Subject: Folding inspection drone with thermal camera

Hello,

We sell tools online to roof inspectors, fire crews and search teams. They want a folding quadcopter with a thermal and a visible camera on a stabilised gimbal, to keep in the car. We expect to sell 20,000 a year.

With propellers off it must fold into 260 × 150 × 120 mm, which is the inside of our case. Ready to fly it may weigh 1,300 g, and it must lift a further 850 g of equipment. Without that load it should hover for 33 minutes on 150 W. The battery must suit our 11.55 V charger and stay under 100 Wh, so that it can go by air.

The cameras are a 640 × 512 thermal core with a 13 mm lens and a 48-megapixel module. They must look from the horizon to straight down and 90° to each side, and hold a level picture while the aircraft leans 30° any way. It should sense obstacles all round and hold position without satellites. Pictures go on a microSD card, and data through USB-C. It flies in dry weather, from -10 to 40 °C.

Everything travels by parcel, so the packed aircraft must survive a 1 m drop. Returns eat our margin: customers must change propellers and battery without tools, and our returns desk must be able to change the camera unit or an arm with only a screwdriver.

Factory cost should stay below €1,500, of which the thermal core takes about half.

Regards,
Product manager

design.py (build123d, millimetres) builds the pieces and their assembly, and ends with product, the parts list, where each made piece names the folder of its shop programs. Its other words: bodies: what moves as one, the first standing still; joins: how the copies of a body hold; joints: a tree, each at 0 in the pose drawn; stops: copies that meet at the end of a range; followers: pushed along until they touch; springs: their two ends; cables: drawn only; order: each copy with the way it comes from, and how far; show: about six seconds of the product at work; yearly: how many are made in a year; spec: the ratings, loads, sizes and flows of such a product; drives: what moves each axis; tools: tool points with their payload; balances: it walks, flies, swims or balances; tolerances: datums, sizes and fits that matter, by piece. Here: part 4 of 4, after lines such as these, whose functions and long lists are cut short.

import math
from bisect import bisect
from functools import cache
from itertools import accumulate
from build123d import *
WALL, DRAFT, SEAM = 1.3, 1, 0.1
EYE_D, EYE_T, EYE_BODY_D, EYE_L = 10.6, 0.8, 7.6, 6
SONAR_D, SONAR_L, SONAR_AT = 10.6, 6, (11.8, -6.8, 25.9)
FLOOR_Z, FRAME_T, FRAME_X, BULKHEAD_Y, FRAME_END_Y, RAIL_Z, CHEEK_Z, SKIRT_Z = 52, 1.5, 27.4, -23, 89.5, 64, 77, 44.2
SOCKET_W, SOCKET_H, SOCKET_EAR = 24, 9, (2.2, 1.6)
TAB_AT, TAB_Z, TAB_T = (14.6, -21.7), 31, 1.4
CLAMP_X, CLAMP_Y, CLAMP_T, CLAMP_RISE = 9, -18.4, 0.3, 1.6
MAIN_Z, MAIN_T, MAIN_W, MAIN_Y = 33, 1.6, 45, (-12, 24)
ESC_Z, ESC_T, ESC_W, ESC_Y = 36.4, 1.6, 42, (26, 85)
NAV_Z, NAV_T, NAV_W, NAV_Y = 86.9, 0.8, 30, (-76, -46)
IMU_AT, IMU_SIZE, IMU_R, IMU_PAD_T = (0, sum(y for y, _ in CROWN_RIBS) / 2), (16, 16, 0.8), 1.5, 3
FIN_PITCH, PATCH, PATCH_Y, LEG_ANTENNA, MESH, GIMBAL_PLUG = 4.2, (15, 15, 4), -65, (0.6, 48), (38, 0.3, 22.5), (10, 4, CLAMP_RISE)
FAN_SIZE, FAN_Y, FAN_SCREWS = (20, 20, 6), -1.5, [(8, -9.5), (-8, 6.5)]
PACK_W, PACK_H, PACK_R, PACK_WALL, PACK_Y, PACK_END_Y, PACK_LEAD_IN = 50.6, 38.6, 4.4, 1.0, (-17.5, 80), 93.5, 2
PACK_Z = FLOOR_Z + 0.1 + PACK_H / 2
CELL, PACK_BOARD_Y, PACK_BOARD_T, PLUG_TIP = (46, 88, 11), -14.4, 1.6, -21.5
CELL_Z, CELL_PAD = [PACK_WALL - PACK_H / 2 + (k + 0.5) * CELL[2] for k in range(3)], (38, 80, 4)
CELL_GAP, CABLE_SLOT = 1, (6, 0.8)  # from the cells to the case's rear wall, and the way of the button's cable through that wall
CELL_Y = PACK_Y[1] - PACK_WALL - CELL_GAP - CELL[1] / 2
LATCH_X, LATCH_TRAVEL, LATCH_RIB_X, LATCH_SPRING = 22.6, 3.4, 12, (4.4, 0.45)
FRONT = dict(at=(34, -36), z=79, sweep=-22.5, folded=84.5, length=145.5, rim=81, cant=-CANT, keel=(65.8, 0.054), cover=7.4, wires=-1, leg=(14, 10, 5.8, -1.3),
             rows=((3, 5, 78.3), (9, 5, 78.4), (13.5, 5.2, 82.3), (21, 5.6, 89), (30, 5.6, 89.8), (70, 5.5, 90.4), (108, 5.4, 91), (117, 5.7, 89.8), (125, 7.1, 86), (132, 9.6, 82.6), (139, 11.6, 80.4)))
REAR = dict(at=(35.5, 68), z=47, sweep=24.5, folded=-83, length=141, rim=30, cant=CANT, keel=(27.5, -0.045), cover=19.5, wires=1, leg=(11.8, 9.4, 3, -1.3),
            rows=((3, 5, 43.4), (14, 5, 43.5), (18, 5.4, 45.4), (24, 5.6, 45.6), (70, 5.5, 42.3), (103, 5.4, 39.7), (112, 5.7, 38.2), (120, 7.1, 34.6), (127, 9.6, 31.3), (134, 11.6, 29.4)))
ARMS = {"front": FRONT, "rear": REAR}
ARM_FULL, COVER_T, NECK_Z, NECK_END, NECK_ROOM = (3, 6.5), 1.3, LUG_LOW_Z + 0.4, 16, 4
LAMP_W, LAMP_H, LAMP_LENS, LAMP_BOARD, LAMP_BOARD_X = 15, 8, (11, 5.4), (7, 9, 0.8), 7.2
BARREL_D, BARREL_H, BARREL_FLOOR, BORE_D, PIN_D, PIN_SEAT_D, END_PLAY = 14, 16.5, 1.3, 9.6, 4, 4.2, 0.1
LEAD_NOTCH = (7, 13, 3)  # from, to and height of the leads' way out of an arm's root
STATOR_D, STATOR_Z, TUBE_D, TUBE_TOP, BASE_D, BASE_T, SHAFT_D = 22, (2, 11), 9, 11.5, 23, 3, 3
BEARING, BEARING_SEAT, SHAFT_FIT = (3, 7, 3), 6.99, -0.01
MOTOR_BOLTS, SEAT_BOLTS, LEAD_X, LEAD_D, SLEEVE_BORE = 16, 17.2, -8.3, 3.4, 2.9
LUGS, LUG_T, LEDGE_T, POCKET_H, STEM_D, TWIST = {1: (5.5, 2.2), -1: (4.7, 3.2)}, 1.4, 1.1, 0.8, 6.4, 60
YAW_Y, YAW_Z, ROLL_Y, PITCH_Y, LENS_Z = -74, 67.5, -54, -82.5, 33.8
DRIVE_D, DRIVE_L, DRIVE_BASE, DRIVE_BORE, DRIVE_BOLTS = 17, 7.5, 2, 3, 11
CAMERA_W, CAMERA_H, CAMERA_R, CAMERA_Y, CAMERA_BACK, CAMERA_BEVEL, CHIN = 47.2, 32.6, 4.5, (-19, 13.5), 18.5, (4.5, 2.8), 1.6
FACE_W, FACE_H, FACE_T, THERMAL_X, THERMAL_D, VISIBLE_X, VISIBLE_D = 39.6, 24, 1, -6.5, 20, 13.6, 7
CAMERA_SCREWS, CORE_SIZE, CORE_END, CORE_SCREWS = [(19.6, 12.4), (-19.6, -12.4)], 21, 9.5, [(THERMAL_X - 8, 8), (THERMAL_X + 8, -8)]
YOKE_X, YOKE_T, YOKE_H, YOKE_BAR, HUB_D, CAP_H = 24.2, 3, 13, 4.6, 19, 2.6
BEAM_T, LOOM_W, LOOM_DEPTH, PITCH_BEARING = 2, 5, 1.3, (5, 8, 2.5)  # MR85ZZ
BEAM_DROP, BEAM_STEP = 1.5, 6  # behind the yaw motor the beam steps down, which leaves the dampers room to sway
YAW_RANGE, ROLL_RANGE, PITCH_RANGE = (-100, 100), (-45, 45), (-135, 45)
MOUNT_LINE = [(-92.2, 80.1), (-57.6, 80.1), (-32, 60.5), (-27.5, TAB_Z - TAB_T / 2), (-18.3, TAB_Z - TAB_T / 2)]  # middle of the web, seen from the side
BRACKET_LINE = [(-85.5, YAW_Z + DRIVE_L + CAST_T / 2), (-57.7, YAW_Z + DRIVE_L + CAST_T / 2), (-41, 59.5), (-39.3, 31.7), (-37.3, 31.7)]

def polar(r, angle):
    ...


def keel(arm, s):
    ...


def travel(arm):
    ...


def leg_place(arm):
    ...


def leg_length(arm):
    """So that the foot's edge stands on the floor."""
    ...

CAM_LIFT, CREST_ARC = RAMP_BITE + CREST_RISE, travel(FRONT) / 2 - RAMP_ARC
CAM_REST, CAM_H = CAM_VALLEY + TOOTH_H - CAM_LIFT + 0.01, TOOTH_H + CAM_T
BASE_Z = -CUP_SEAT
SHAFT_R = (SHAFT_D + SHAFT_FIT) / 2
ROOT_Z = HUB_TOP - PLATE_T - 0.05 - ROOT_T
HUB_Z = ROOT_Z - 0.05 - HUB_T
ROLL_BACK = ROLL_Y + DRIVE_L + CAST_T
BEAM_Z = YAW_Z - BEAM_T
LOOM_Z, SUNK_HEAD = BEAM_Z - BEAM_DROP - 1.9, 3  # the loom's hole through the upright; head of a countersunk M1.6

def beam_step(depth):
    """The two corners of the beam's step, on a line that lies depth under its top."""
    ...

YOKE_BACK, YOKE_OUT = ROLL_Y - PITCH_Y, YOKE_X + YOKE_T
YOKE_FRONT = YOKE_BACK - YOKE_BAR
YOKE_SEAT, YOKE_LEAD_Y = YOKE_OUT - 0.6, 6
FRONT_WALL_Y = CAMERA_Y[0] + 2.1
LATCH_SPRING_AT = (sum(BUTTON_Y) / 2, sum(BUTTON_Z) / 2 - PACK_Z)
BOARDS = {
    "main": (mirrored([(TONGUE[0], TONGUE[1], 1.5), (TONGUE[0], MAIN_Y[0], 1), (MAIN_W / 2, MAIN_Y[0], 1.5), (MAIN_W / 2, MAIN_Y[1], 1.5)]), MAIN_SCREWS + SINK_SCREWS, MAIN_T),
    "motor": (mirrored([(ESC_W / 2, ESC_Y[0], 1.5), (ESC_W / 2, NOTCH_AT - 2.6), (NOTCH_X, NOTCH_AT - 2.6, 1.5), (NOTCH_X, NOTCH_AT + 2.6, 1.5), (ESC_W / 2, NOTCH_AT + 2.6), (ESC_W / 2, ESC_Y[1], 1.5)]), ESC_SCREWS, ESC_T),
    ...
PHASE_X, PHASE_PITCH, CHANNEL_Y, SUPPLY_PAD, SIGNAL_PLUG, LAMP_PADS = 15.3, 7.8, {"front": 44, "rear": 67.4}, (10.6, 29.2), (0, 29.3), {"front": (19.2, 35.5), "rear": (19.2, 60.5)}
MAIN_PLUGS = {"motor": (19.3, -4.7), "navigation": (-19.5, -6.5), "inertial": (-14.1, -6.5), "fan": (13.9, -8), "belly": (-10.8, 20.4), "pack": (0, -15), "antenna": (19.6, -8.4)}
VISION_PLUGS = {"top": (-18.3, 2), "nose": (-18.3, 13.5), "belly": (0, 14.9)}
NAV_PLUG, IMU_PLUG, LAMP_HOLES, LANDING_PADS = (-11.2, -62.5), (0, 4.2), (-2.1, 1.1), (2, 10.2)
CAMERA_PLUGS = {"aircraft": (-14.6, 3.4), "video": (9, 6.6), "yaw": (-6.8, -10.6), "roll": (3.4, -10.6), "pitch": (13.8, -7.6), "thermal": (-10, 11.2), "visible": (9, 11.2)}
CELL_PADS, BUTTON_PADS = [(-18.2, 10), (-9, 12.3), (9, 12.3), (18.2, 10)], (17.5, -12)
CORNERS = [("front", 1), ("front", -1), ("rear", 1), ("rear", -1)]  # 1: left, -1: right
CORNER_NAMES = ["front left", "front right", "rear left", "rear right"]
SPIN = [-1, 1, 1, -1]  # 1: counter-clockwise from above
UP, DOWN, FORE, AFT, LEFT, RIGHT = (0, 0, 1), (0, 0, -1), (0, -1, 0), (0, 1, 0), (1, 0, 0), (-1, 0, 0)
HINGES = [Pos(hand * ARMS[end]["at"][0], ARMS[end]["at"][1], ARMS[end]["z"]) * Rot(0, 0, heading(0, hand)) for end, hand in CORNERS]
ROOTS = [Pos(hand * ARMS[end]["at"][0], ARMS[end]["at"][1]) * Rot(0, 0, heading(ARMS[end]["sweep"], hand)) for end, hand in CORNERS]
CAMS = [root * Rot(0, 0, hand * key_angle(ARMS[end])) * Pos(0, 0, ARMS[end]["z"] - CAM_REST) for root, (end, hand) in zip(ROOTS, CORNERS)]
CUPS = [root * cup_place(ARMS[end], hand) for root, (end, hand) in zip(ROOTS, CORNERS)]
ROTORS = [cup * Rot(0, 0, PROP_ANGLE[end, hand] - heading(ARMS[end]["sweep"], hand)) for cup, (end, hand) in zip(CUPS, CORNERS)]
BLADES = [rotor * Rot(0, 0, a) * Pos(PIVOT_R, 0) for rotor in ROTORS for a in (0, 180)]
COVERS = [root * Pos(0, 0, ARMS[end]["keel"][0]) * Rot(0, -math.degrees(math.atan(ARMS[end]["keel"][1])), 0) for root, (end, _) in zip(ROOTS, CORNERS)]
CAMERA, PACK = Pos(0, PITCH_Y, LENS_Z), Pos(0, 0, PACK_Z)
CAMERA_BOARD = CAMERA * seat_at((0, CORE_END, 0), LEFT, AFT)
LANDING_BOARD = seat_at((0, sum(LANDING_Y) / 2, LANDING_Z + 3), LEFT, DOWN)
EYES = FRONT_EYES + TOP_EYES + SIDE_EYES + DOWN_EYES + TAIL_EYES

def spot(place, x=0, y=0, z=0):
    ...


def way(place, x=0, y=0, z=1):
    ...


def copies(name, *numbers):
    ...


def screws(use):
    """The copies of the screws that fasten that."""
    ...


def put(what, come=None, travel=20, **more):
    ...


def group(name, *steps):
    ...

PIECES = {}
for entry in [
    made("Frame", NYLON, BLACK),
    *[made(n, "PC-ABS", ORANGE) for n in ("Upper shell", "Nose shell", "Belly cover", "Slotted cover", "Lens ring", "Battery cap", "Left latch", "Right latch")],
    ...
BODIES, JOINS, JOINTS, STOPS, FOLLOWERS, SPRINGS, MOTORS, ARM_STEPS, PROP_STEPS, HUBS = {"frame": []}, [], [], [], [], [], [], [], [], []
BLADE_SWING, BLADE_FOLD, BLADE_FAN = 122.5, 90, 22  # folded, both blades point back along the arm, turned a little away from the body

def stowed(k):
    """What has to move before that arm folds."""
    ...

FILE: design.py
for k, ((end, hand), name, spin, cup, rotor) in enumerate(zip(CORNERS, CORNER_NAMES, SPIN, CUPS, ROTORS)):
    n, arm, hand_name, alike = k + 1, ARMS[end], "CCW" if spin > 0 else "CW", SPIN[:k + 1].count(spin)
    one = lambda piece: f"{piece}-{n}"
    beam, cover, foot = f"{name.capitalize()} arm-1", f"{end.capitalize()} arm cover-{k % 2 + 1}", f"{end.capitalize()} leg-{k % 2 + 1}"
    bayonet, centre = f"Propeller seat {hand_name}-{alike}", f"Propeller hub {hand_name}-{alike}"
    HUBS.append(centre)
    aerial = copies("Leg antenna", n) if end == "front" else []
    blades, pins = copies(f"Propeller blade {hand_name}", 2 * alike - 1, 2 * alike), copies("Blade pin", 2 * n - 1, 2 * n)
    outers, inners, base_screws = copies("Bearing outer ring", 2 * n - 1, 2 * n), copies("Bearing inner ring", 2 * n - 1, 2 * n), copies("Motor screw", 3 * n - 2, 3 * n - 1, 3 * n)
    up, down, fold = way(cup), way(cup, z=-1), abs(travel(arm))
    BODIES[f"{name} arm"] = [beam, cover, foot, *aerial, *map(one, ("Lamp lens", "Lamp bezel", "Lamp board", "Motor base", "Motor stator", "Long sleeve", "Hinge spring")), *outers, *base_screws, *screws(f"leg {k}")]
    BODIES[f"{name} cam"] = [one("Hinge cam")]
    BODIES[f"{name} rotor"] = [*map(one, ("Motor rotor", "Motor cap", "Motor shaft", "Shaft clip", "Shaft shim", "Propeller spring", "Hub plate")), bayonet, centre, *pins, *inners, *screws(f"seat {k}")]
    JOINS += [[cover, beam, "weld"], [one("Lamp lens"), beam, "glue"], [one("Lamp bezel"), one("Lamp lens"), "glue"], [one("Lamp board"), foot, "glue"], *[[a, foot, "glue"] for a in aerial], [one("Hinge pin"), one("Hinge base"), "press"],
              *[[one(p), one("Motor base"), "glue"] for p in ("Motor stator", "Long sleeve")], *[[b, one("Motor base"), "press"] for b in outers],
              [one("Motor shaft"), one("Motor cap"), "press"], [one("Motor rotor"), one("Motor cap"), "glue"], [centre, bayonet, "snap"], *[[p, centre, "stake"] for p in pins]]
    first = {**stowed(k), **({**stowed(k + 2), f"{CORNER_NAMES[k + 2]} fold": abs(travel(REAR))} if end == "front" else {})}
    JOINTS += [{"name": f"{name} fold", "type": "hinge", "on": "frame", "moves": f"{name} arm", "at": spot(HINGES[k]), "axis": [0, 0, math.copysign(1, hand * travel(arm))], "range": [0, fold],
                "after": first, "holds_by": [one("Hinge cam"), one("Hinge base")]},
               {"name": f"{name} cam", "type": "slide", "on": f"{name} arm", "moves": f"{name} cam", "at": spot(CAMS[k]), "axis": list(UP), "range": [-CAM_LIFT - 0.1, 0.1]},
               {"name": f"{name} rotor", "type": "hinge", "on": f"{name} arm", "moves": f"{name} rotor", "at": spot(cup), "axis": up}]
    for b, blade in enumerate(blades):
        BODIES[f"{name} blade {b + 1}"] = [blade]
        JOINTS.append({"name": f"{name} blade {b + 1}", "type": "hinge", "on": f"{name} rotor", "moves": f"{name} blade {b + 1}", "at": spot(BLADES[2 * k + b], z=ROOT_Z), "axis": up,
                       "range": [-BLADE_SWING, BLADE_SWING], "holds_by": "load"})
        STOPS += [{"joint": f"{name} blade {b + 1}", "at": at, "between": [blade, centre]} for at in (-BLADE_SWING, BLADE_SWING)]
    STOPS += [{"joint": f"{name} fold", "at": at, "between": [beam, one("Hinge base")]} for at in (0, fold)]
    FOLLOWERS.append({"joint": f"{name} cam", "between": [one("Hinge cam"), one("Hinge base")], "toward": 1})
    SPRINGS.append({"copy": one("Hinge spring"), "from": [f"{name} arm", spot(HINGES[k], z=BARREL_FLOOR - BARREL_H)], "to": [f"{name} cam", spot(CAMS[k], z=-CAM_H)]})
    MOTORS.append({"joint": f"{name} rotor", "by": [one("Motor stator"), one("Motor rotor")], "rated": 0.085, "peak": 0.16, "speed": 54000})
    # No press goes through the balls: the bare shaft is pressed into the cap, up to a stop in the fixture, and each bearing into the base by its outer ring.
    # The bell's shaft then slides through the inner rings; the gap to its groove is gauged, and the shim picked for it.
    ARM_STEPS += [
        group(f"{name} bell", put(one("Motor cap")), put(one("Motor shaft"), down, 16), put(one("Motor rotor"), down)),
        group(f"{name} motor", put(one("Motor base")), put(one("Long sleeve"), down, 6), put([outers[0], inners[0]], down, 6), put([outers[1], inners[1]], up, 6), put(one("Motor stator"), up, 28),
              put(f"@{name} bell", up, 28), put(one("Shaft shim"), down, 4), put(one("Shaft clip"), way(rotor, -1, 0, 0), 8),
              put(one("Propeller spring"), up, 14), put(bayonet, up, 12), put(screws(f"seat {k}"), up, 8)),
        group(f"{name} leg", put(foot), *[put(a, way(cup * leg_place(arm)), 75) for a in aerial], put(one("Lamp board"), up, 5)),
        group(f"{name} cartridge", put(one("Hinge base")), put(one("Hinge pin"), UP, 25)),
        group(f"{name} arm", put(beam), put(f"@{name} motor", up, 12), put(base_screws, down, 12), put(cover, way(COVERS[k], z=-1), 6), put(one("Lamp lens"), way(cup, 1, 0, 0), 6),
              put(one("Lamp bezel"), way(cup, 1, 0, 0), 6),
              put(f"@{name} leg", down, 8), put(screws(f"leg {k}"), down, 8), put(one("Hinge spring"), UP), put(one("Hinge cam"), UP, 10), put(f"@{name} cartridge", UP, 25),
              put(one("Hinge washer"), DOWN, 4), put(one("Hinge clip"), way(HINGES[k], -1, 0, 0), 10)),
        put(f"@{name} arm", UP, 30), put(copies("Hinge screw", 3 * n - 2, 3 * n - 1, 3 * n), UP, 10)]
    PROP_STEPS += [
        group(f"{name} propeller", put(centre), put(blades, up, 6), put(one("Hub plate"), up, 5), put(pins, up, 10)),
        put(f"@{name} propeller", up, 10, turn={"at": spot(cup), "axis": up, "angle": spin * TWIST})]

BODIES.update({
    "yaw": ["Yaw arm-1", "Gimbal motor rotor-1", "Gimbal motor stator-2", "Gimbal cap-1", *copies("Short sleeve", 2, 3), "Upright sleeve-1", *screws("yaw rotor"), *screws("roll stator")],
    "roll": ["Yoke-1", "Gimbal motor rotor-2", "Gimbal motor stator-3", "Gimbal cap-2", "Gimbal cap-3", "Pitch pin-1", "Pin sleeve-1", "Pitch bearing inner ring-1", *copies("Short sleeve", 4, 5), *screws("roll rotor"), *screws("pitch stator")],
    "camera": ["Camera housing-1", "Camera back-1", "Camera face-1", "Thermal camera-1", "Thermal lens-1", "Visible camera-1", "Camera board-1", "Gimbal motor rotor-3", "Pitch bearing outer ring-1", "Stop peg-1",
               *screws("camera board"), *screws("back"), *screws("side")],
    "battery": [*copies("Battery shell", 1, 2), "Battery cap-1", *copies("Cell", 1, 2, 3), "Cell pad-1", "Battery board-1", "Battery plug-1", "Power button-1", *copies("Latch spring", 1, 2)],
    "left latch": ["Left latch-1"], "right latch": ["Right latch-1"]})
JOINTS += [
    # The three ranges are the controller's, and all of them can be run together; the stops lie just past them.
    {"name": "yaw", "type": "hinge", "on": "frame", "moves": "yaw", "at": [0, YAW_Y, YAW_Z], "axis": list(UP), "range": list(YAW_RANGE)},
    {"name": "roll", "type": "hinge", "on": "yaw", "moves": "roll", "at": [0, ROLL_Y, LENS_Z], "axis": list(AFT), "range": list(ROLL_RANGE)},
    {"name": "pitch", "type": "hinge", "on": "roll", "moves": "camera", "at": [0, PITCH_Y, LENS_Z], "axis": list(RIGHT), "range": list(PITCH_RANGE)},
    {"name": "battery", "type": "slide", "on": "frame", "moves": "battery", "at": [0, 30, PACK_Z], "axis": list(AFT), "range": [0, 115], "comes_out": True,
     "after": {"left latch": LATCH_TRAVEL, "right latch": LATCH_TRAVEL}, "holds_by": ["Left latch-1", "Frame-1"]}]
for side, s in (("left", 1), ("right", -1)):
    button, n = f"{side.capitalize()} latch-1", 1 + (s < 0)
    JOINTS.append({"name": f"{side} latch", "type": "slide", "on": "battery", "moves": f"{side} latch", "at": spot(PACK, s * LATCH_X, *LATCH_SPRING_AT), "axis": [-s, 0, 0], "range": [0, LATCH_TRAVEL]})
    STOPS += [{"joint": f"{side} latch", "at": at, "between": [button, "Battery cap-1"]} for at in (0, LATCH_TRAVEL)]
    SPRINGS.append({"copy": f"Latch spring-{n}", "from": ["battery", spot(PACK, s * LATCH_RIB_X, *LATCH_SPRING_AT)], "to": [f"{side} latch", spot(PACK, s * LATCH_X, *LATCH_SPRING_AT)]})
# The gimbal's motors give about 0.017 N m an ampere: 0.26 A for good, and 0.6 A at the peak.
MOTORS += [{"joint": name, "by": [f"Gimbal motor stator-{k + 1}", f"Gimbal motor rotor-{k + 1}"], "rated": 0.0045, "peak": 0.01, "speed": 300} for k, name in enumerate(("yaw", "roll", "pitch"))]
JOINS += [
    *[[f"Vision camera-{n}", home, "glue"] for home, numbers in (("Bezel-1", (1, 2)), ("Upper shell-1", range(3, 9)), ("Belly cover-1", range(9, 13))) for n in numbers],
    *[[f"{a}-{n}", b, how] for n in (1, 2) for a, b, how in (("Lens ring", "Bezel-1", "glue"), ("Sonar", "Belly cover-1", "glue"), ("Port door", "Belly cover-1", "snap"))],
    ["Bezel-1", "Upper shell-1", "glue"], ["Top grille-1", "Upper shell-1", "glue"], ["Landing window-1", "Belly cover-1", "glue"], ["Landing lamp board-1", "Belly cover-1", "glue"],
    ["Inertial pad-1", "Frame-1", "glue"], ["Inertial board-1", "Inertial pad-1", "glue"], ["Patch antenna-1", "Navigation board-1", "solder"], ["Processor-1", "Main board-1", "solder"],
    *[[f"{n} socket-1", "Main board-1", "solder"] for n in ("Data", "Card")],
    *[[f"Bridge thermal pad-{n}", home, "glue"] for n in (1, 2) for home in ("Motor board-1", "Cooling plate-1")],
    *[[f"Hinge insert-{n}", "Frame-1", "press"] for n in range(1, 13)],
    # Only the connector's socket is soldered; its plug pulls off once the clamp is unscrewed
    ["Gimbal plug-1", "Main board-1", "solder"], ["Thermal pad-1", "Processor-1", "glue"], ["Inlet mesh-1", "Frame-1", "glue"], ["Battery socket-1", "Frame-1", "glue"],
    *[[f"Damper-{n}", home, "snap"] for n in range(1, 5) for home in ("Gimbal mount-1", "Gimbal bracket-1")],
    ["Gimbal cap-1", "Yaw arm-1", "glue"], ["Gimbal cap-2", "Yoke-1", "glue"], ["Gimbal cap-3", "Yoke-1", "glue"],
    # The pitch pin slides into yoke and bearing, where no anvil could back a press, and is bonded in both with retaining compound while the pitch motor holds the camera in line.
    ["Pitch pin-1", "Yoke-1", "glue"], ["Pitch bearing inner ring-1", "Pitch pin-1", "glue"],
    *[[f"Short sleeve-{k + 1}", home, "glue"] for k, home in enumerate(("Gimbal bracket-1", "Yaw arm-1", "Yaw arm-1", "Yoke-1", "Yoke-1"))], ["Upright sleeve-1", "Yaw arm-1", "glue"], ["Pin sleeve-1", "Pitch pin-1", "glue"],
    ["Pitch bearing outer ring-1", "Camera housing-1", "press"], ["Stop peg-1", "Camera housing-1", "press"], ["Gimbal motor rotor-3", "Camera housing-1", "glue"], ["Thermal lens-1", "Thermal camera-1", "glue"],
    *[[part, "Camera housing-1", "glue"] for part in ("Camera face-1", "Thermal camera-1", "Visible camera-1")],
    # The battery's case is welded ultrasonically, on the energy directors of its halves and cap.
    ["Battery shell-1", "Battery shell-2", "weld"], *[["Battery cap-1", f"Battery shell-{n}", "weld"] for n in (1, 2)], ["Cell-1", "Battery shell-2", "glue"], ["Cell-2", "Cell-1", "glue"], ["Cell-3", "Cell-2", "glue"],
    ["Cell pad-1", "Cell-3", "glue"],
    ["Battery plug-1", "Battery board-1", "solder"], ["Battery plug-1", "Battery shell-2", "glue"], ["Power button-1", "Battery cap-1", "glue"]]

# The arms' and the battery's leads are soldered to the motor board from below once it is screwed down. The leads on top of the main board are plugged
# while it hangs on their slack, and those under it afterwards. The bezel's cable is laid while the nose is open, and the gimbal's looms are plugged before the camera's back goes on.
AIRCRAFT_STEPS = [
    put("Frame-1"), put(copies("Hinge insert", *range(1, 13)), UP, 6), put("Battery socket-1", UP, 14), put("Inlet mesh-1", FORE, 6), *ARM_STEPS, put("Inertial pad-1", UP, 10), put("Inertial board-1", UP, 10),
    group("navigation", put("Navigation board-1"), put("Patch antenna-1", UP, 6)), put("@navigation", UP, 10), put(screws("navigation"), UP, 8),
    group("motor board", put("Motor board-1"), put(copies("Bridge thermal pad", 1, 2), UP, 4), put("Cooling plate-1", UP, 4)), put("@motor board", DOWN), put(screws("motor"), DOWN, 8),
    group("main board", put("Main board-1"), put(["Data socket-1", "Card socket-1"], UP, 4), put("Processor-1", UP, 4), put("Gimbal plug-1", DOWN, 4), put("Thermal pad-1", UP, 4), put("Heat sink-1", UP, 8), put(screws("sink"), DOWN, 8),
          put("Fan-1", UP, 12), put(screws("fan"), UP, 12)),
    put("@main board", DOWN, 30), put(screws("main"), DOWN, 8),
    group("upper shell", put("Upper shell-1"), put("Top grille-1", UP, 12), put(copies("Vision camera", 3, 4), UP, 10), put(copies("Vision camera", 5, 6), LEFT, 10), put(copies("Vision camera", 7, 8), RIGHT, 10)),
    put("@upper shell", UP, 60), put(screws("hood"), DOWN, 8),
    group("bezel", put("Bezel-1"), put(copies("Vision camera", 1, 2), FORE, 10), put(copies("Lens ring", 1, 2), FORE, 4)), put("@bezel", FORE, 20), put("Nose shell-1", DOWN, 50), put(screws("nose"), DOWN, 12),
    group("belly", put("Belly cover-1"), put([*copies("Vision camera", 9, 10), *copies("Sonar", 1, 2), "Landing window-1"], DOWN, 10), put(copies("Vision camera", 11, 12), AFT, 10),
          put("Landing lamp board-1", UP, 35), put("Port door-1", LEFT, 14), put("Port door-2", RIGHT, 14)),
    put("@belly", DOWN, 40), put(screws("belly"), DOWN, 10),
    group("thermal", put("Thermal camera-1"), put("Thermal lens-1", FORE, 8)),
    group("camera", put("Camera housing-1"), put(["Pitch bearing outer ring-1", "Pitch bearing inner ring-1"], RIGHT, 6), put("Visible camera-1", AFT, 40), put("@thermal", AFT, 40),
          put(["Gimbal motor stator-3", "Gimbal motor rotor-3"], LEFT, 10), put("Camera board-1", AFT, 10), put(screws("camera board"), AFT, 10), put("Camera face-1", FORE, 5)),
    group("yoke", put("Yoke-1"), put("Short sleeve-4", AFT, 4), put("Short sleeve-5", RIGHT, 5), put(["Gimbal motor stator-2", "Gimbal motor rotor-2"], AFT, 6), put(screws("roll rotor"), FORE, 8)),
    group("gimbal", put("Yaw arm-1"), put("Short sleeve-2", UP, 4), put(["Short sleeve-3", "Upright sleeve-1"], AFT, 6), put(["Gimbal motor stator-1", "Gimbal motor rotor-1"], UP, 6), put(screws("yaw rotor"), DOWN, 8),
          put("@yoke", FORE, 45), put(screws("roll stator"), AFT, 8), put("@camera", FORE, 45), put(screws("pitch stator"), LEFT, 8), put("Pitch pin-1", RIGHT, 10), put("Pin sleeve-1", RIGHT, 10), put("Stop peg-1", RIGHT, 10),
          put("Gimbal cap-1", AFT, 4), put("Gimbal bracket-1", UP, 50), put("Short sleeve-1", UP, 4), put(screws("yaw stator"), UP, 8), put("Camera back-1", path=[[0, 4.5, 0], [0, 0, -40]]), put(screws("back"), AFT, 8), put(screws("side"), RIGHT, 8),
          put("Gimbal cap-2", LEFT, 4), put("Gimbal cap-3", RIGHT, 4), put(copies("Damper", 1, 4), LEFT, 4), put(copies("Damper", 2, 3), RIGHT, 4), put("Gimbal mount-1", UP, 55)),
    put("@gimbal", turn={"at": [0, -88.9, MOUNT_LINE[0][1] - TAB_T / 2], "axis": list(LEFT), "angle": -6}, path=[[0, 3.8, 0], [0, 0, -70]]),
    put("Connector clamp-1", DOWN, 12), put(screws("clamp"), DOWN, 12), put("Slotted cover-1", DOWN, 30), put(screws("cover"), DOWN, 10)]
ORDER = [
    put("Battery shell-2"), put("Cell-1", UP), put("Cell-2", UP), put("Cell-3", UP), put("Cell pad-1", UP),
    group("battery board", put("Battery board-1"), put("Battery plug-1", FORE, 5)), put("@battery board", UP), put("Battery shell-1", UP),
    group("battery cap", put("Battery cap-1"), put("Power button-1", FORE, 16), put(["Left latch-1", "Right latch-1"], FORE, 16), put(copies("Latch spring", 1, 2), FORE, 12)), put("@battery cap", AFT, 6),
    group("aircraft", *AIRCRAFT_STEPS), put("@aircraft", FORE, 115, aside={"Left latch-1": [-LATCH_TRAVEL, 0, 0], "Right latch-1": [LATCH_TRAVEL, 0, 0]}), *PROP_STEPS]


def cable(d, *corners, finish="black rubber", body="frame"):
    """A lead along straight runs with bends of over three diameters; a name among the corners changes the body that carries those after it."""
    points = []
    for corner in corners:
        if isinstance(corner, str):
            body = corner
        else:
            points.append((body, Vector(corner)))
    runs = [b - a for (_, a), (_, b) in zip(points, points[1:])]
    ways = [run.normalized() for run in runs]
    backs = [0, *(3.15 * d * math.tan(math.radians(a.get_angle(b)) / 2) for a, b in zip(ways, ways[1:])), 0]
    through = []
    for k, (run, course) in enumerate(zip(runs, ways)):
        spare = max(0, run.length - backs[k] - backs[k + 1] - 0.3) / 2
        ends = [back + min(spare, 0.25 * back + d) * (back > 0) for back in backs[k:k + 2]]
        through += [(points[k][0], points[k][1] + course * ends[0], course), (points[k + 1][0], points[k + 1][1] - course * ends[1], course)]
    return {"d": d, "finish": finish, "through": [[name, [round(v, 2) for v in at], [round(v, 4) for v in course]] for name, at, course in through]}


def under_board(lift):
    return ESC_Z - 3.6 + lift / 4

def arm_run(k, across_at, low, lift):
    """From the cup of an arm along its channel, bundled low through the notch, then at lift round the barrel into a loop that feeds the fold."""
    (end, hand), root = CORNERS[k], ROOTS[k]
    arm, side = ARMS[end], hand * ARMS[end]["wires"]
    floor, (x, y) = max(keel(arm, 8), NECK_Z), arm["at"]
    middle, near = sum(LEAD_NOTCH[:2]) / 2 + 1.3 * across_at, arm["length"] - 34
    inside = [spot(CUPS[k], -18, -side * across_at, -6.6), spot(root, near, -side * across_at, keel(arm, near) + 1.5 + low),
              spot(root, 30, -side * across_at, keel(arm, 30) + 2 + low), spot(root, middle + 3.4 + across_at, -side * across_at, floor + low), spot(root, middle - 3.4, 7.8 * side, floor + low)]
    if end == "front":
        z = floor + 2 + 0.72 * lift
        loop = [(x - 8.2, y - 8.4, z), (x - 8.2, y + 1.6, z), (13, y + 1.6, z), (13, y + 10.1, z)]
    else:
        z = under_board(lift)
        loop = [(x - 9.5, y + 11, z + 0.6), (17, y + 10.6, z), (5, y + 10.6, z), (5, y + 1.9, z)]
    return [*inside, "frame", *[(hand * u, v, w) for u, v, w in loop]]


def board_spot(place, at, top=0):
    return spot(place, *at, top)


# Rails. Battery: three cells, 11.55 V (13.2 V full), 7.1 Ah, capped at 60 A by the flight controller, through its own protection board, 80 A fuse and button, by two 3.3 mm2 leads to the motor board. It is charged outside the aircraft.
#   Hover takes 13 A and full thrust 47 A. The pack reports charge and current to the flight controller by a lead of its own, and each bridge its own current.
#   Main board, from the motor board's 2 A fuse and flat cable: 5 V 2 A (fan, landing lamp, gimbal), 3.3 V 2 A (flight controller, sensors, vision cameras) and 3.3 V 2 A (processor).
#   Camera board, from the gimbal's loom: 5 V 1.7 A (gimbal motors, thermal camera) and 3.3 V 0.6 A (controller, gyroscope, encoders, visible camera).
# Rotor motors: a sensorless bridge and its controller each on the motor board, 15 A peak, three phase wires through the arm. Arm lamps: a fuse each, a switch on the main board, a pair through each arm.
# Gimbal motors and their encoders: a driver each on the camera board, 1.3 A, by leads through the hollow shafts. Cameras: flat cables to the camera board, and six pairs of micro coax on to the processor.
# Fan and landing lamp: switches on the main board. Sonar, vision cameras, navigation board, inertial board and leg antennas: sockets on the main board. Card and USB-C sockets: on the main board, to the processor.
# Sticks: leg antennas, the processor's radio, a serial link to the flight controller. There is no stop button: a stick command stops the motors, and the battery's button cuts the supply.
MAIN_TOP, ESC_TOP, WAY_Y, FLAT = MAIN_Z + MAIN_T, ESC_Z + ESC_T, BULKHEAD_Y + 1, "#b5651d plastic"
CABLES = []
for k, ((end, hand), name, cup) in enumerate(zip(CORNERS, CORNER_NAMES, CUPS)):
    aft = lambda lift, y: [(hand * 22.4, WAY_Y - 4, 68.2 + 0.72 * lift), (hand * 22.4, WAY_Y - 3.5 + lift, 57), (hand * 23.4, WAY_Y - 3.5 + lift, 41.5 + lift / 2), (hand * 24.3, -12, 41 + lift / 2),
                           (hand * 24.3, 19.5, 41 + lift / 2), (hand * 24.3, 28, under_board(lift)), (hand * 24.3, y, under_board(lift))]
    for j in (-1, 0, 1):
        lift, y, land = 3.8 + 1.4 * j, CHANNEL_Y[end] + j * PHASE_PITCH, ESC_Z - 0.95
        if end == "front":
            tail = [*aft(lift, y + (-1.4, 3.6, 0)[j + 1]), (hand * PHASE_X, y + (j == 0), land)]
        else:
            tail = [(hand * 13.3, 69.9, under_board(lift)), (hand * PHASE_X, y, land)] if j else [(hand * PHASE_X, y + 1.5, land)]
        u, v = polar(0.78, 120 * j)
        CABLES.append(cable(1.3, spot(cup, LEAD_X + u, v, 0.6), spot(cup, LEAD_X + u, v, -7.4), *arm_run(k, 0.7 * j, 0.8 if j else 1.9, lift), *tail, body=f"{name} arm"))
    x, y = LAMP_PADS[end]
    for s in (1, -1):
        lift, land = 1.4 + 0.3 * s, y + s * LAMP_HOLES[1]
        tail = aft(lift, land) if end == "front" else [(hand * x, 69.9, under_board(lift))]
        CABLES.append(cable(0.6, spot(cup, LAMP_BOARD_X + LAMP_HOLES[0], -s * LAMP_HOLES[1], -7.3), spot(cup, -9, 2 + 0.3 * s, -7.7), *arm_run(k, -1.1, 2 + 0.3 * s, lift), *tail,
                            (hand * x, land, ESC_Z - 0.6), body=f"{name} arm"))
    if end == "front":
        x, y = MAIN_PLUGS["antenna"]
        leg_frame = cup * leg_place(FRONT)
        CABLES.append(cable(0.8, spot(leg_frame, z=WALL + LEG_ANTENNA[1] - leg_length(FRONT)), spot(leg_frame, z=2), spot(cup, -9, -2, -7.7), *arm_run(k, 1, 1.6, 2.2),
                            (hand * 20.4, WAY_Y - 4, 69.8), (hand * 20.4, WAY_Y + 1, 60), (hand * 20.4, WAY_Y + 1, 46), (hand * 17.4, -17, 37), (hand * 17.4, -17, 31.4), (hand * x, y, MAIN_Z - 1.4), body=f"{name} arm"))
socket_foot = (WAY_Y + 1.4, PACK_Z - SOCKET_H / 2)
for s, colour in ((1, "red rubber"), (-1, "black rubber")):
    CABLES.append(cable(3.3, (s * 2.6, *socket_foot), (s * 2.6, socket_foot[0], 54), (s * 5.5, -13.5, 46.5), (s * 14.6, 0, 46.5), (s * 14.6, 20.5, 46.5),
                        (s * SUPPLY_PAD[0], SUPPLY_PAD[1], ESC_TOP + 1.4), finish=colour))
    CABLES.append(cable(0.8, (s * SONAR_AT[0], SONAR_AT[1] + SONAR_D / 2, 30), (s * 6, 18, 29), (-4, 29, 30), (MAIN_PLUGS["belly"][0], 28, 31.6), (*MAIN_PLUGS["belly"], MAIN_Z - 0.4)))
# The leads on top of the main board lie in loops beside the heat sink, which let it hang 30 mm lower.
rise = lambda plug, z: [(*MAIN_PLUGS[plug], MAIN_TOP), (*MAIN_PLUGS[plug], z)]
CABLES += [
    cable(0.8, *rise("motor", 41.6), (16, 14, 41.6), (14, 24.5, 41.6), (6, 25.5, 45.6), (*SIGNAL_PLUG, 45.6), (*SIGNAL_PLUG, ESC_TOP), finish="grey rubber"),
    cable(0.8, *rise("pack", 43), (17.4, -13.5, 43), (18, 10, 43), (18, 10, 48.9), (17.4, -10, 48.9), (0, socket_foot[0], 48.9), (0, *socket_foot), finish="grey rubber"),
    *[cable(0.6, *rise("navigation", 42 + h), (-19.5, 14 - h, 42 + h), (-19.5, 14 - h, 47.6 - h), (-16.5, -16.5, 47.6 - h), (-20.8, WAY_Y + 2.5 + h, 47.6 - h), (-20.8, WAY_Y + 2.5 + h, 87 + h),
            (-20, NAV_PLUG[1], 88 + h), (*NAV_PLUG, NAV_Z + NAV_T + 0.4), finish="grey rubber") for h in (0, 0.6)],
    cable(0.8, *rise("inertial", 41), (-17.6, 0, 41), (-17.6, 14, 41), (-17.6, 14, 46.6), (-16, -16.5, 46.2), (-21.8, WAY_Y + 2.6, 46.2), (-21.8, WAY_Y + 2.8, 88), (0, WAY_Y, 92),
          (0, IMU_AT[1] + IMU_PLUG[1], 92), (0, IMU_AT[1] + IMU_PLUG[1], FRONT["z"] + IMU_PAD_T + 1.2), finish="grey rubber"),
    cable(0.8, *rise("fan", 42), (FAN_SIZE[0] / 2, -5, 42)),
    cable(0.8, board_spot(LANDING_BOARD, (0, LANDING_PADS[1]), -0.4), (MAIN_PLUGS["belly"][0], 31, 31), (*MAIN_PLUGS["belly"], MAIN_Z - 0.4))]

# The vision cameras of upper shell, bezel and belly each plug into one branched flat cable, with a socket of its own. Each stereo pair sends both pictures on one pair of wires.
flat_z, lane_x, lane_y, lane_z = MAIN_Z - 1, -14.2, MAIN_Y[0] - 1.5, (MAIN_Z + SONAR_AT[2] + SONAR_L) / 2


def descent(top, plug):
    """Down the battery bay's corner, between the frame's posts, round the main board's front edge and aft between board and sonar."""
    x, y = VISION_PLUGS[plug]
    return [(-23, WAY_Y + 3.3, top), (-23, WAY_Y + 3.3, 46), (-18, WAY_Y + 3.7, 43), (lane_x, lane_y, 39), (lane_x, lane_y, lane_z), (lane_x, y - 8, lane_z), (x, y - 4, lane_z), (x, y, flat_z)]


inlet = [(0, 27, flat_z), (*VISION_PLUGS["belly"], flat_z)]
for at, way_out in EYES:
    (x, y, z), s = at, math.copysign(1, at[0])
    back, behind = [tuple(Vector(at) - Vector(way_out) * depth) for depth in (EYE_L, EYE_L + 1.4)]
    if way_out == FORE:
        run = [(s * 29.6, -86, 79), (s * 29.6, -58, 79), (s * 23, -47, 88.5), (s * 20, -26, 88.5), *descent(88.5, "nose")]
    elif z > 90:
        run = [(s * 16 if x else 0, y - 6, 92.5), *descent(92.5, "top")]
    elif way_out == AFT:
        run = [(x, behind[1], 32), (-13, 60, 31), (-13, 36, 31), *inlet]
    else:
        run = [(-7, y + 1, 30.2), (-5, 27, 30.2), *inlet] if y < 30 else [(-13, 60, 31), (-13, 36, 31), *inlet]
    CABLES.append(cable(0.3, back, behind, *run, finish=FLAT))


# The gimbal's loom: 18 cores of 0.4 (supply, serial link, yaw and roll motors) and 12 micro coax of 0.24, which fill 43% of the 2.9 mm bores. Its plugs pass the bores lengthwise.
def yaw_run(u):
    """Down the yaw shaft, along the groove under the beam, through the upright and under the cap's rim; u is the lead's place across the loom."""
    line = [(YAW_Y, BEAM_Z + 0.1), *beam_step(BEAM_T - 0.1), (ROLL_Y - 3, BEAM_Z + 0.1 - BEAM_DROP), (ROLL_Y - 0.8, LOOM_Z), (ROLL_Y + 5.6, LOOM_Z),
            (ROLL_BACK - 1.05, LENS_Z + 12), (ROLL_BACK - 1.05, LENS_Z + 8.2), (ROLL_BACK + 1, LENS_Z + 6.2), (ROLL_BACK + 1, LENS_Z)]
    return ["yaw", *[(u, y, z) for y, z in line]]


def roll_run(u, plug):
    """Along the yoke's groove, out under the cap, in through the pitch pin and on to its plug."""
    x, y, out = -YOKE_X - LOOM_DEPTH / 2, YOKE_FRONT + LOOM_DEPTH / 2, -YOKE_OUT - 1.2
    line = [(0, y), (x + 3.6, y), (x, y - 3), (x, YOKE_LEAD_Y), (out, YOKE_LEAD_Y), (out, 0)]
    return ["roll", *[spot(CAMERA, *p, u) for p in line], "camera", spot(CAMERA, -18.2, 0, u), spot(CAMERA, -18.2, board_top + 2.6, u), *to_plug(plug, 2.6)]


board_top, over = CORE_END + BOARDS["camera"][2], YAW_Z + DRIVE_L + 3.2
to_plug = lambda plug, lift: [board_spot(CAMERA_BOARD, CAMERA_PLUGS[plug], BOARDS["camera"][2] + h) for h in (lift, 0)]
CABLES += [
    *[cable(0.4, (u, CLAMP_Y - 2, MAIN_Z - 1.2), (u, -25, 30.6), (u, -33.5, 33), (u, -36.5, 59.5), (u, BRACKET_LINE[1][0] + 0.3, over), (u, YAW_Y, over), *yaw_run(u), *roll_run(u, plug))
      for u, plug in ((-0.9, "aircraft"), (-0.5, "aircraft"), (0.5, "video"), (0.9, "video"))],
    cable(0.4, (-0.15, YAW_Y, YAW_Z + DRIVE_L - 0.3), *yaw_run(-0.15), *roll_run(-0.15, "yaw")), cable(0.4, (0, ROLL_Y + DRIVE_L - 0.3, LENS_Z), *roll_run(0.15, "roll"), body="yaw"),
    cable(0.4, spot(CAMERA, YOKE_X - 0.3), "camera", spot(CAMERA, 14.6), spot(CAMERA, 14.6, 4, 9), spot(CAMERA, 18.2, 7, 8), spot(CAMERA, 18.2, board_top + 2.6, 8), *to_plug("pitch", 2.6), body="roll")]
for plug, start in (("thermal", [(CAMERA_PLUGS["thermal"][0], 4, -CORE_SIZE / 2)]), ("visible", [(VISIBLE_X, FRONT_WALL_Y + 7, -3), (VISIBLE_X - 2, 3, -11)])):
    x, edge = CAMERA_PLUGS[plug][0], 1.85 - CAMERA_H / 2
    CABLES.append(cable(0.3, *[spot(CAMERA, *p) for p in (*start, (x, 5, edge), (x, board_top + 1.8, edge))], *to_plug(plug, 1.8), finish=FLAT, body="camera"))

# Tabs of the cells, in series, and the button's flat cable, which is laid in the rear wall's slot before the case is closed.
front, board_face = CELL_Y - CELL[1] / 2, PACK_BOARD_Y + BOARDS["battery"][2]
for k in range(3):
    for (x, y), shift in ((CELL_PADS[k], 1), (CELL_PADS[k + 1], -1)):
        z = CELL_Z[k] + 4
        CABLES.append(cable(0.3, *[spot(PACK, x + shift, *p) for p in ((front, z), (front - 1.2, z), (front - 1.2, -y), (board_face, -y))], finish="nickel", body="battery"))
(x, y), rear, z = BUTTON_PADS, front + CELL[1] + 0.4 * CELL_GAP, CELL_Z[2] + CELL[2] / 2 - 0.7
CABLES.append(cable(0.3, *[spot(PACK, *p) for p in ((0, PACK_END_Y - 5, 0), (0, rear, 0), (4, rear, z), (23, rear, z), (23, front - 1.2, z), (x, front - 1.2, -y), (x, board_face, -y))],
                    finish=FLAT, body="battery"))

ROTOR_NAMES, FULL_THRUST = [f"{name} rotor" for name in CORNER_NAMES], 7.2  # newtons a rotor at 9,000 rpm


def spun(turns):
    return {name: spin * 360 * turns for name, spin in zip(ROTOR_NAMES, SPIN)}


product = {
    "name": "Folding quadcopter drone with thermal camera gimbal", "yearly": 20000, "balances": True,
    "pieces": PIECES, "bodies": BODIES, "joins": JOINS, "joints": JOINTS, "stops": STOPS, "followers": FOLLOWERS, "springs": SPRINGS, "drives": MOTORS, "cables": CABLES, "order": ORDER,
    "tools": [{"on": "Camera housing-1", "at": spot(CAMERA, 0, CAMERA_Y[0], 0), "payload_kg": 0}, {"on": "Frame-1", "at": [0, 18, FLOOR_Z], "payload_kg": 0.85}],
    "show": [{"move": {**spun(2), "pitch": -90}, "seconds": 1.5}, {"move": {**spun(4), "pitch": -30, "yaw": 80}, "seconds": 1.5, "steady": True},
             {"move": {**spun(6), "yaw": -80, "roll": 25}, "seconds": 2, "steady": True}, {"move": {**spun(8), "pitch": 0, "yaw": 0, "roll": 0}, "seconds": 1.5}],
    "tolerances": {"Motor shaft": {"features": [{"at": [SHAFT_R, 0, TUBE_TOP / 2], "size": "h5"}]},
                   "Motor base": {"features": [{"at": [BEARING_SEAT / 2, 0, z + BEARING[2] / 2], "size": "JS6"} for z in (BASE_Z, TUBE_TOP - BEARING[2])]}},
    "spec": {"grams": 1150, "volts": 11.55, "watts": 150, "run_hours": 0.55, "celsius": [-10, 40],
             "loads": [{"on": HUBS[k], "newtons": FULL_THRUST, "way": way(cup), "at": spot(cup, z=HUB_Z)} for k, cup in enumerate(CUPS)]},
}
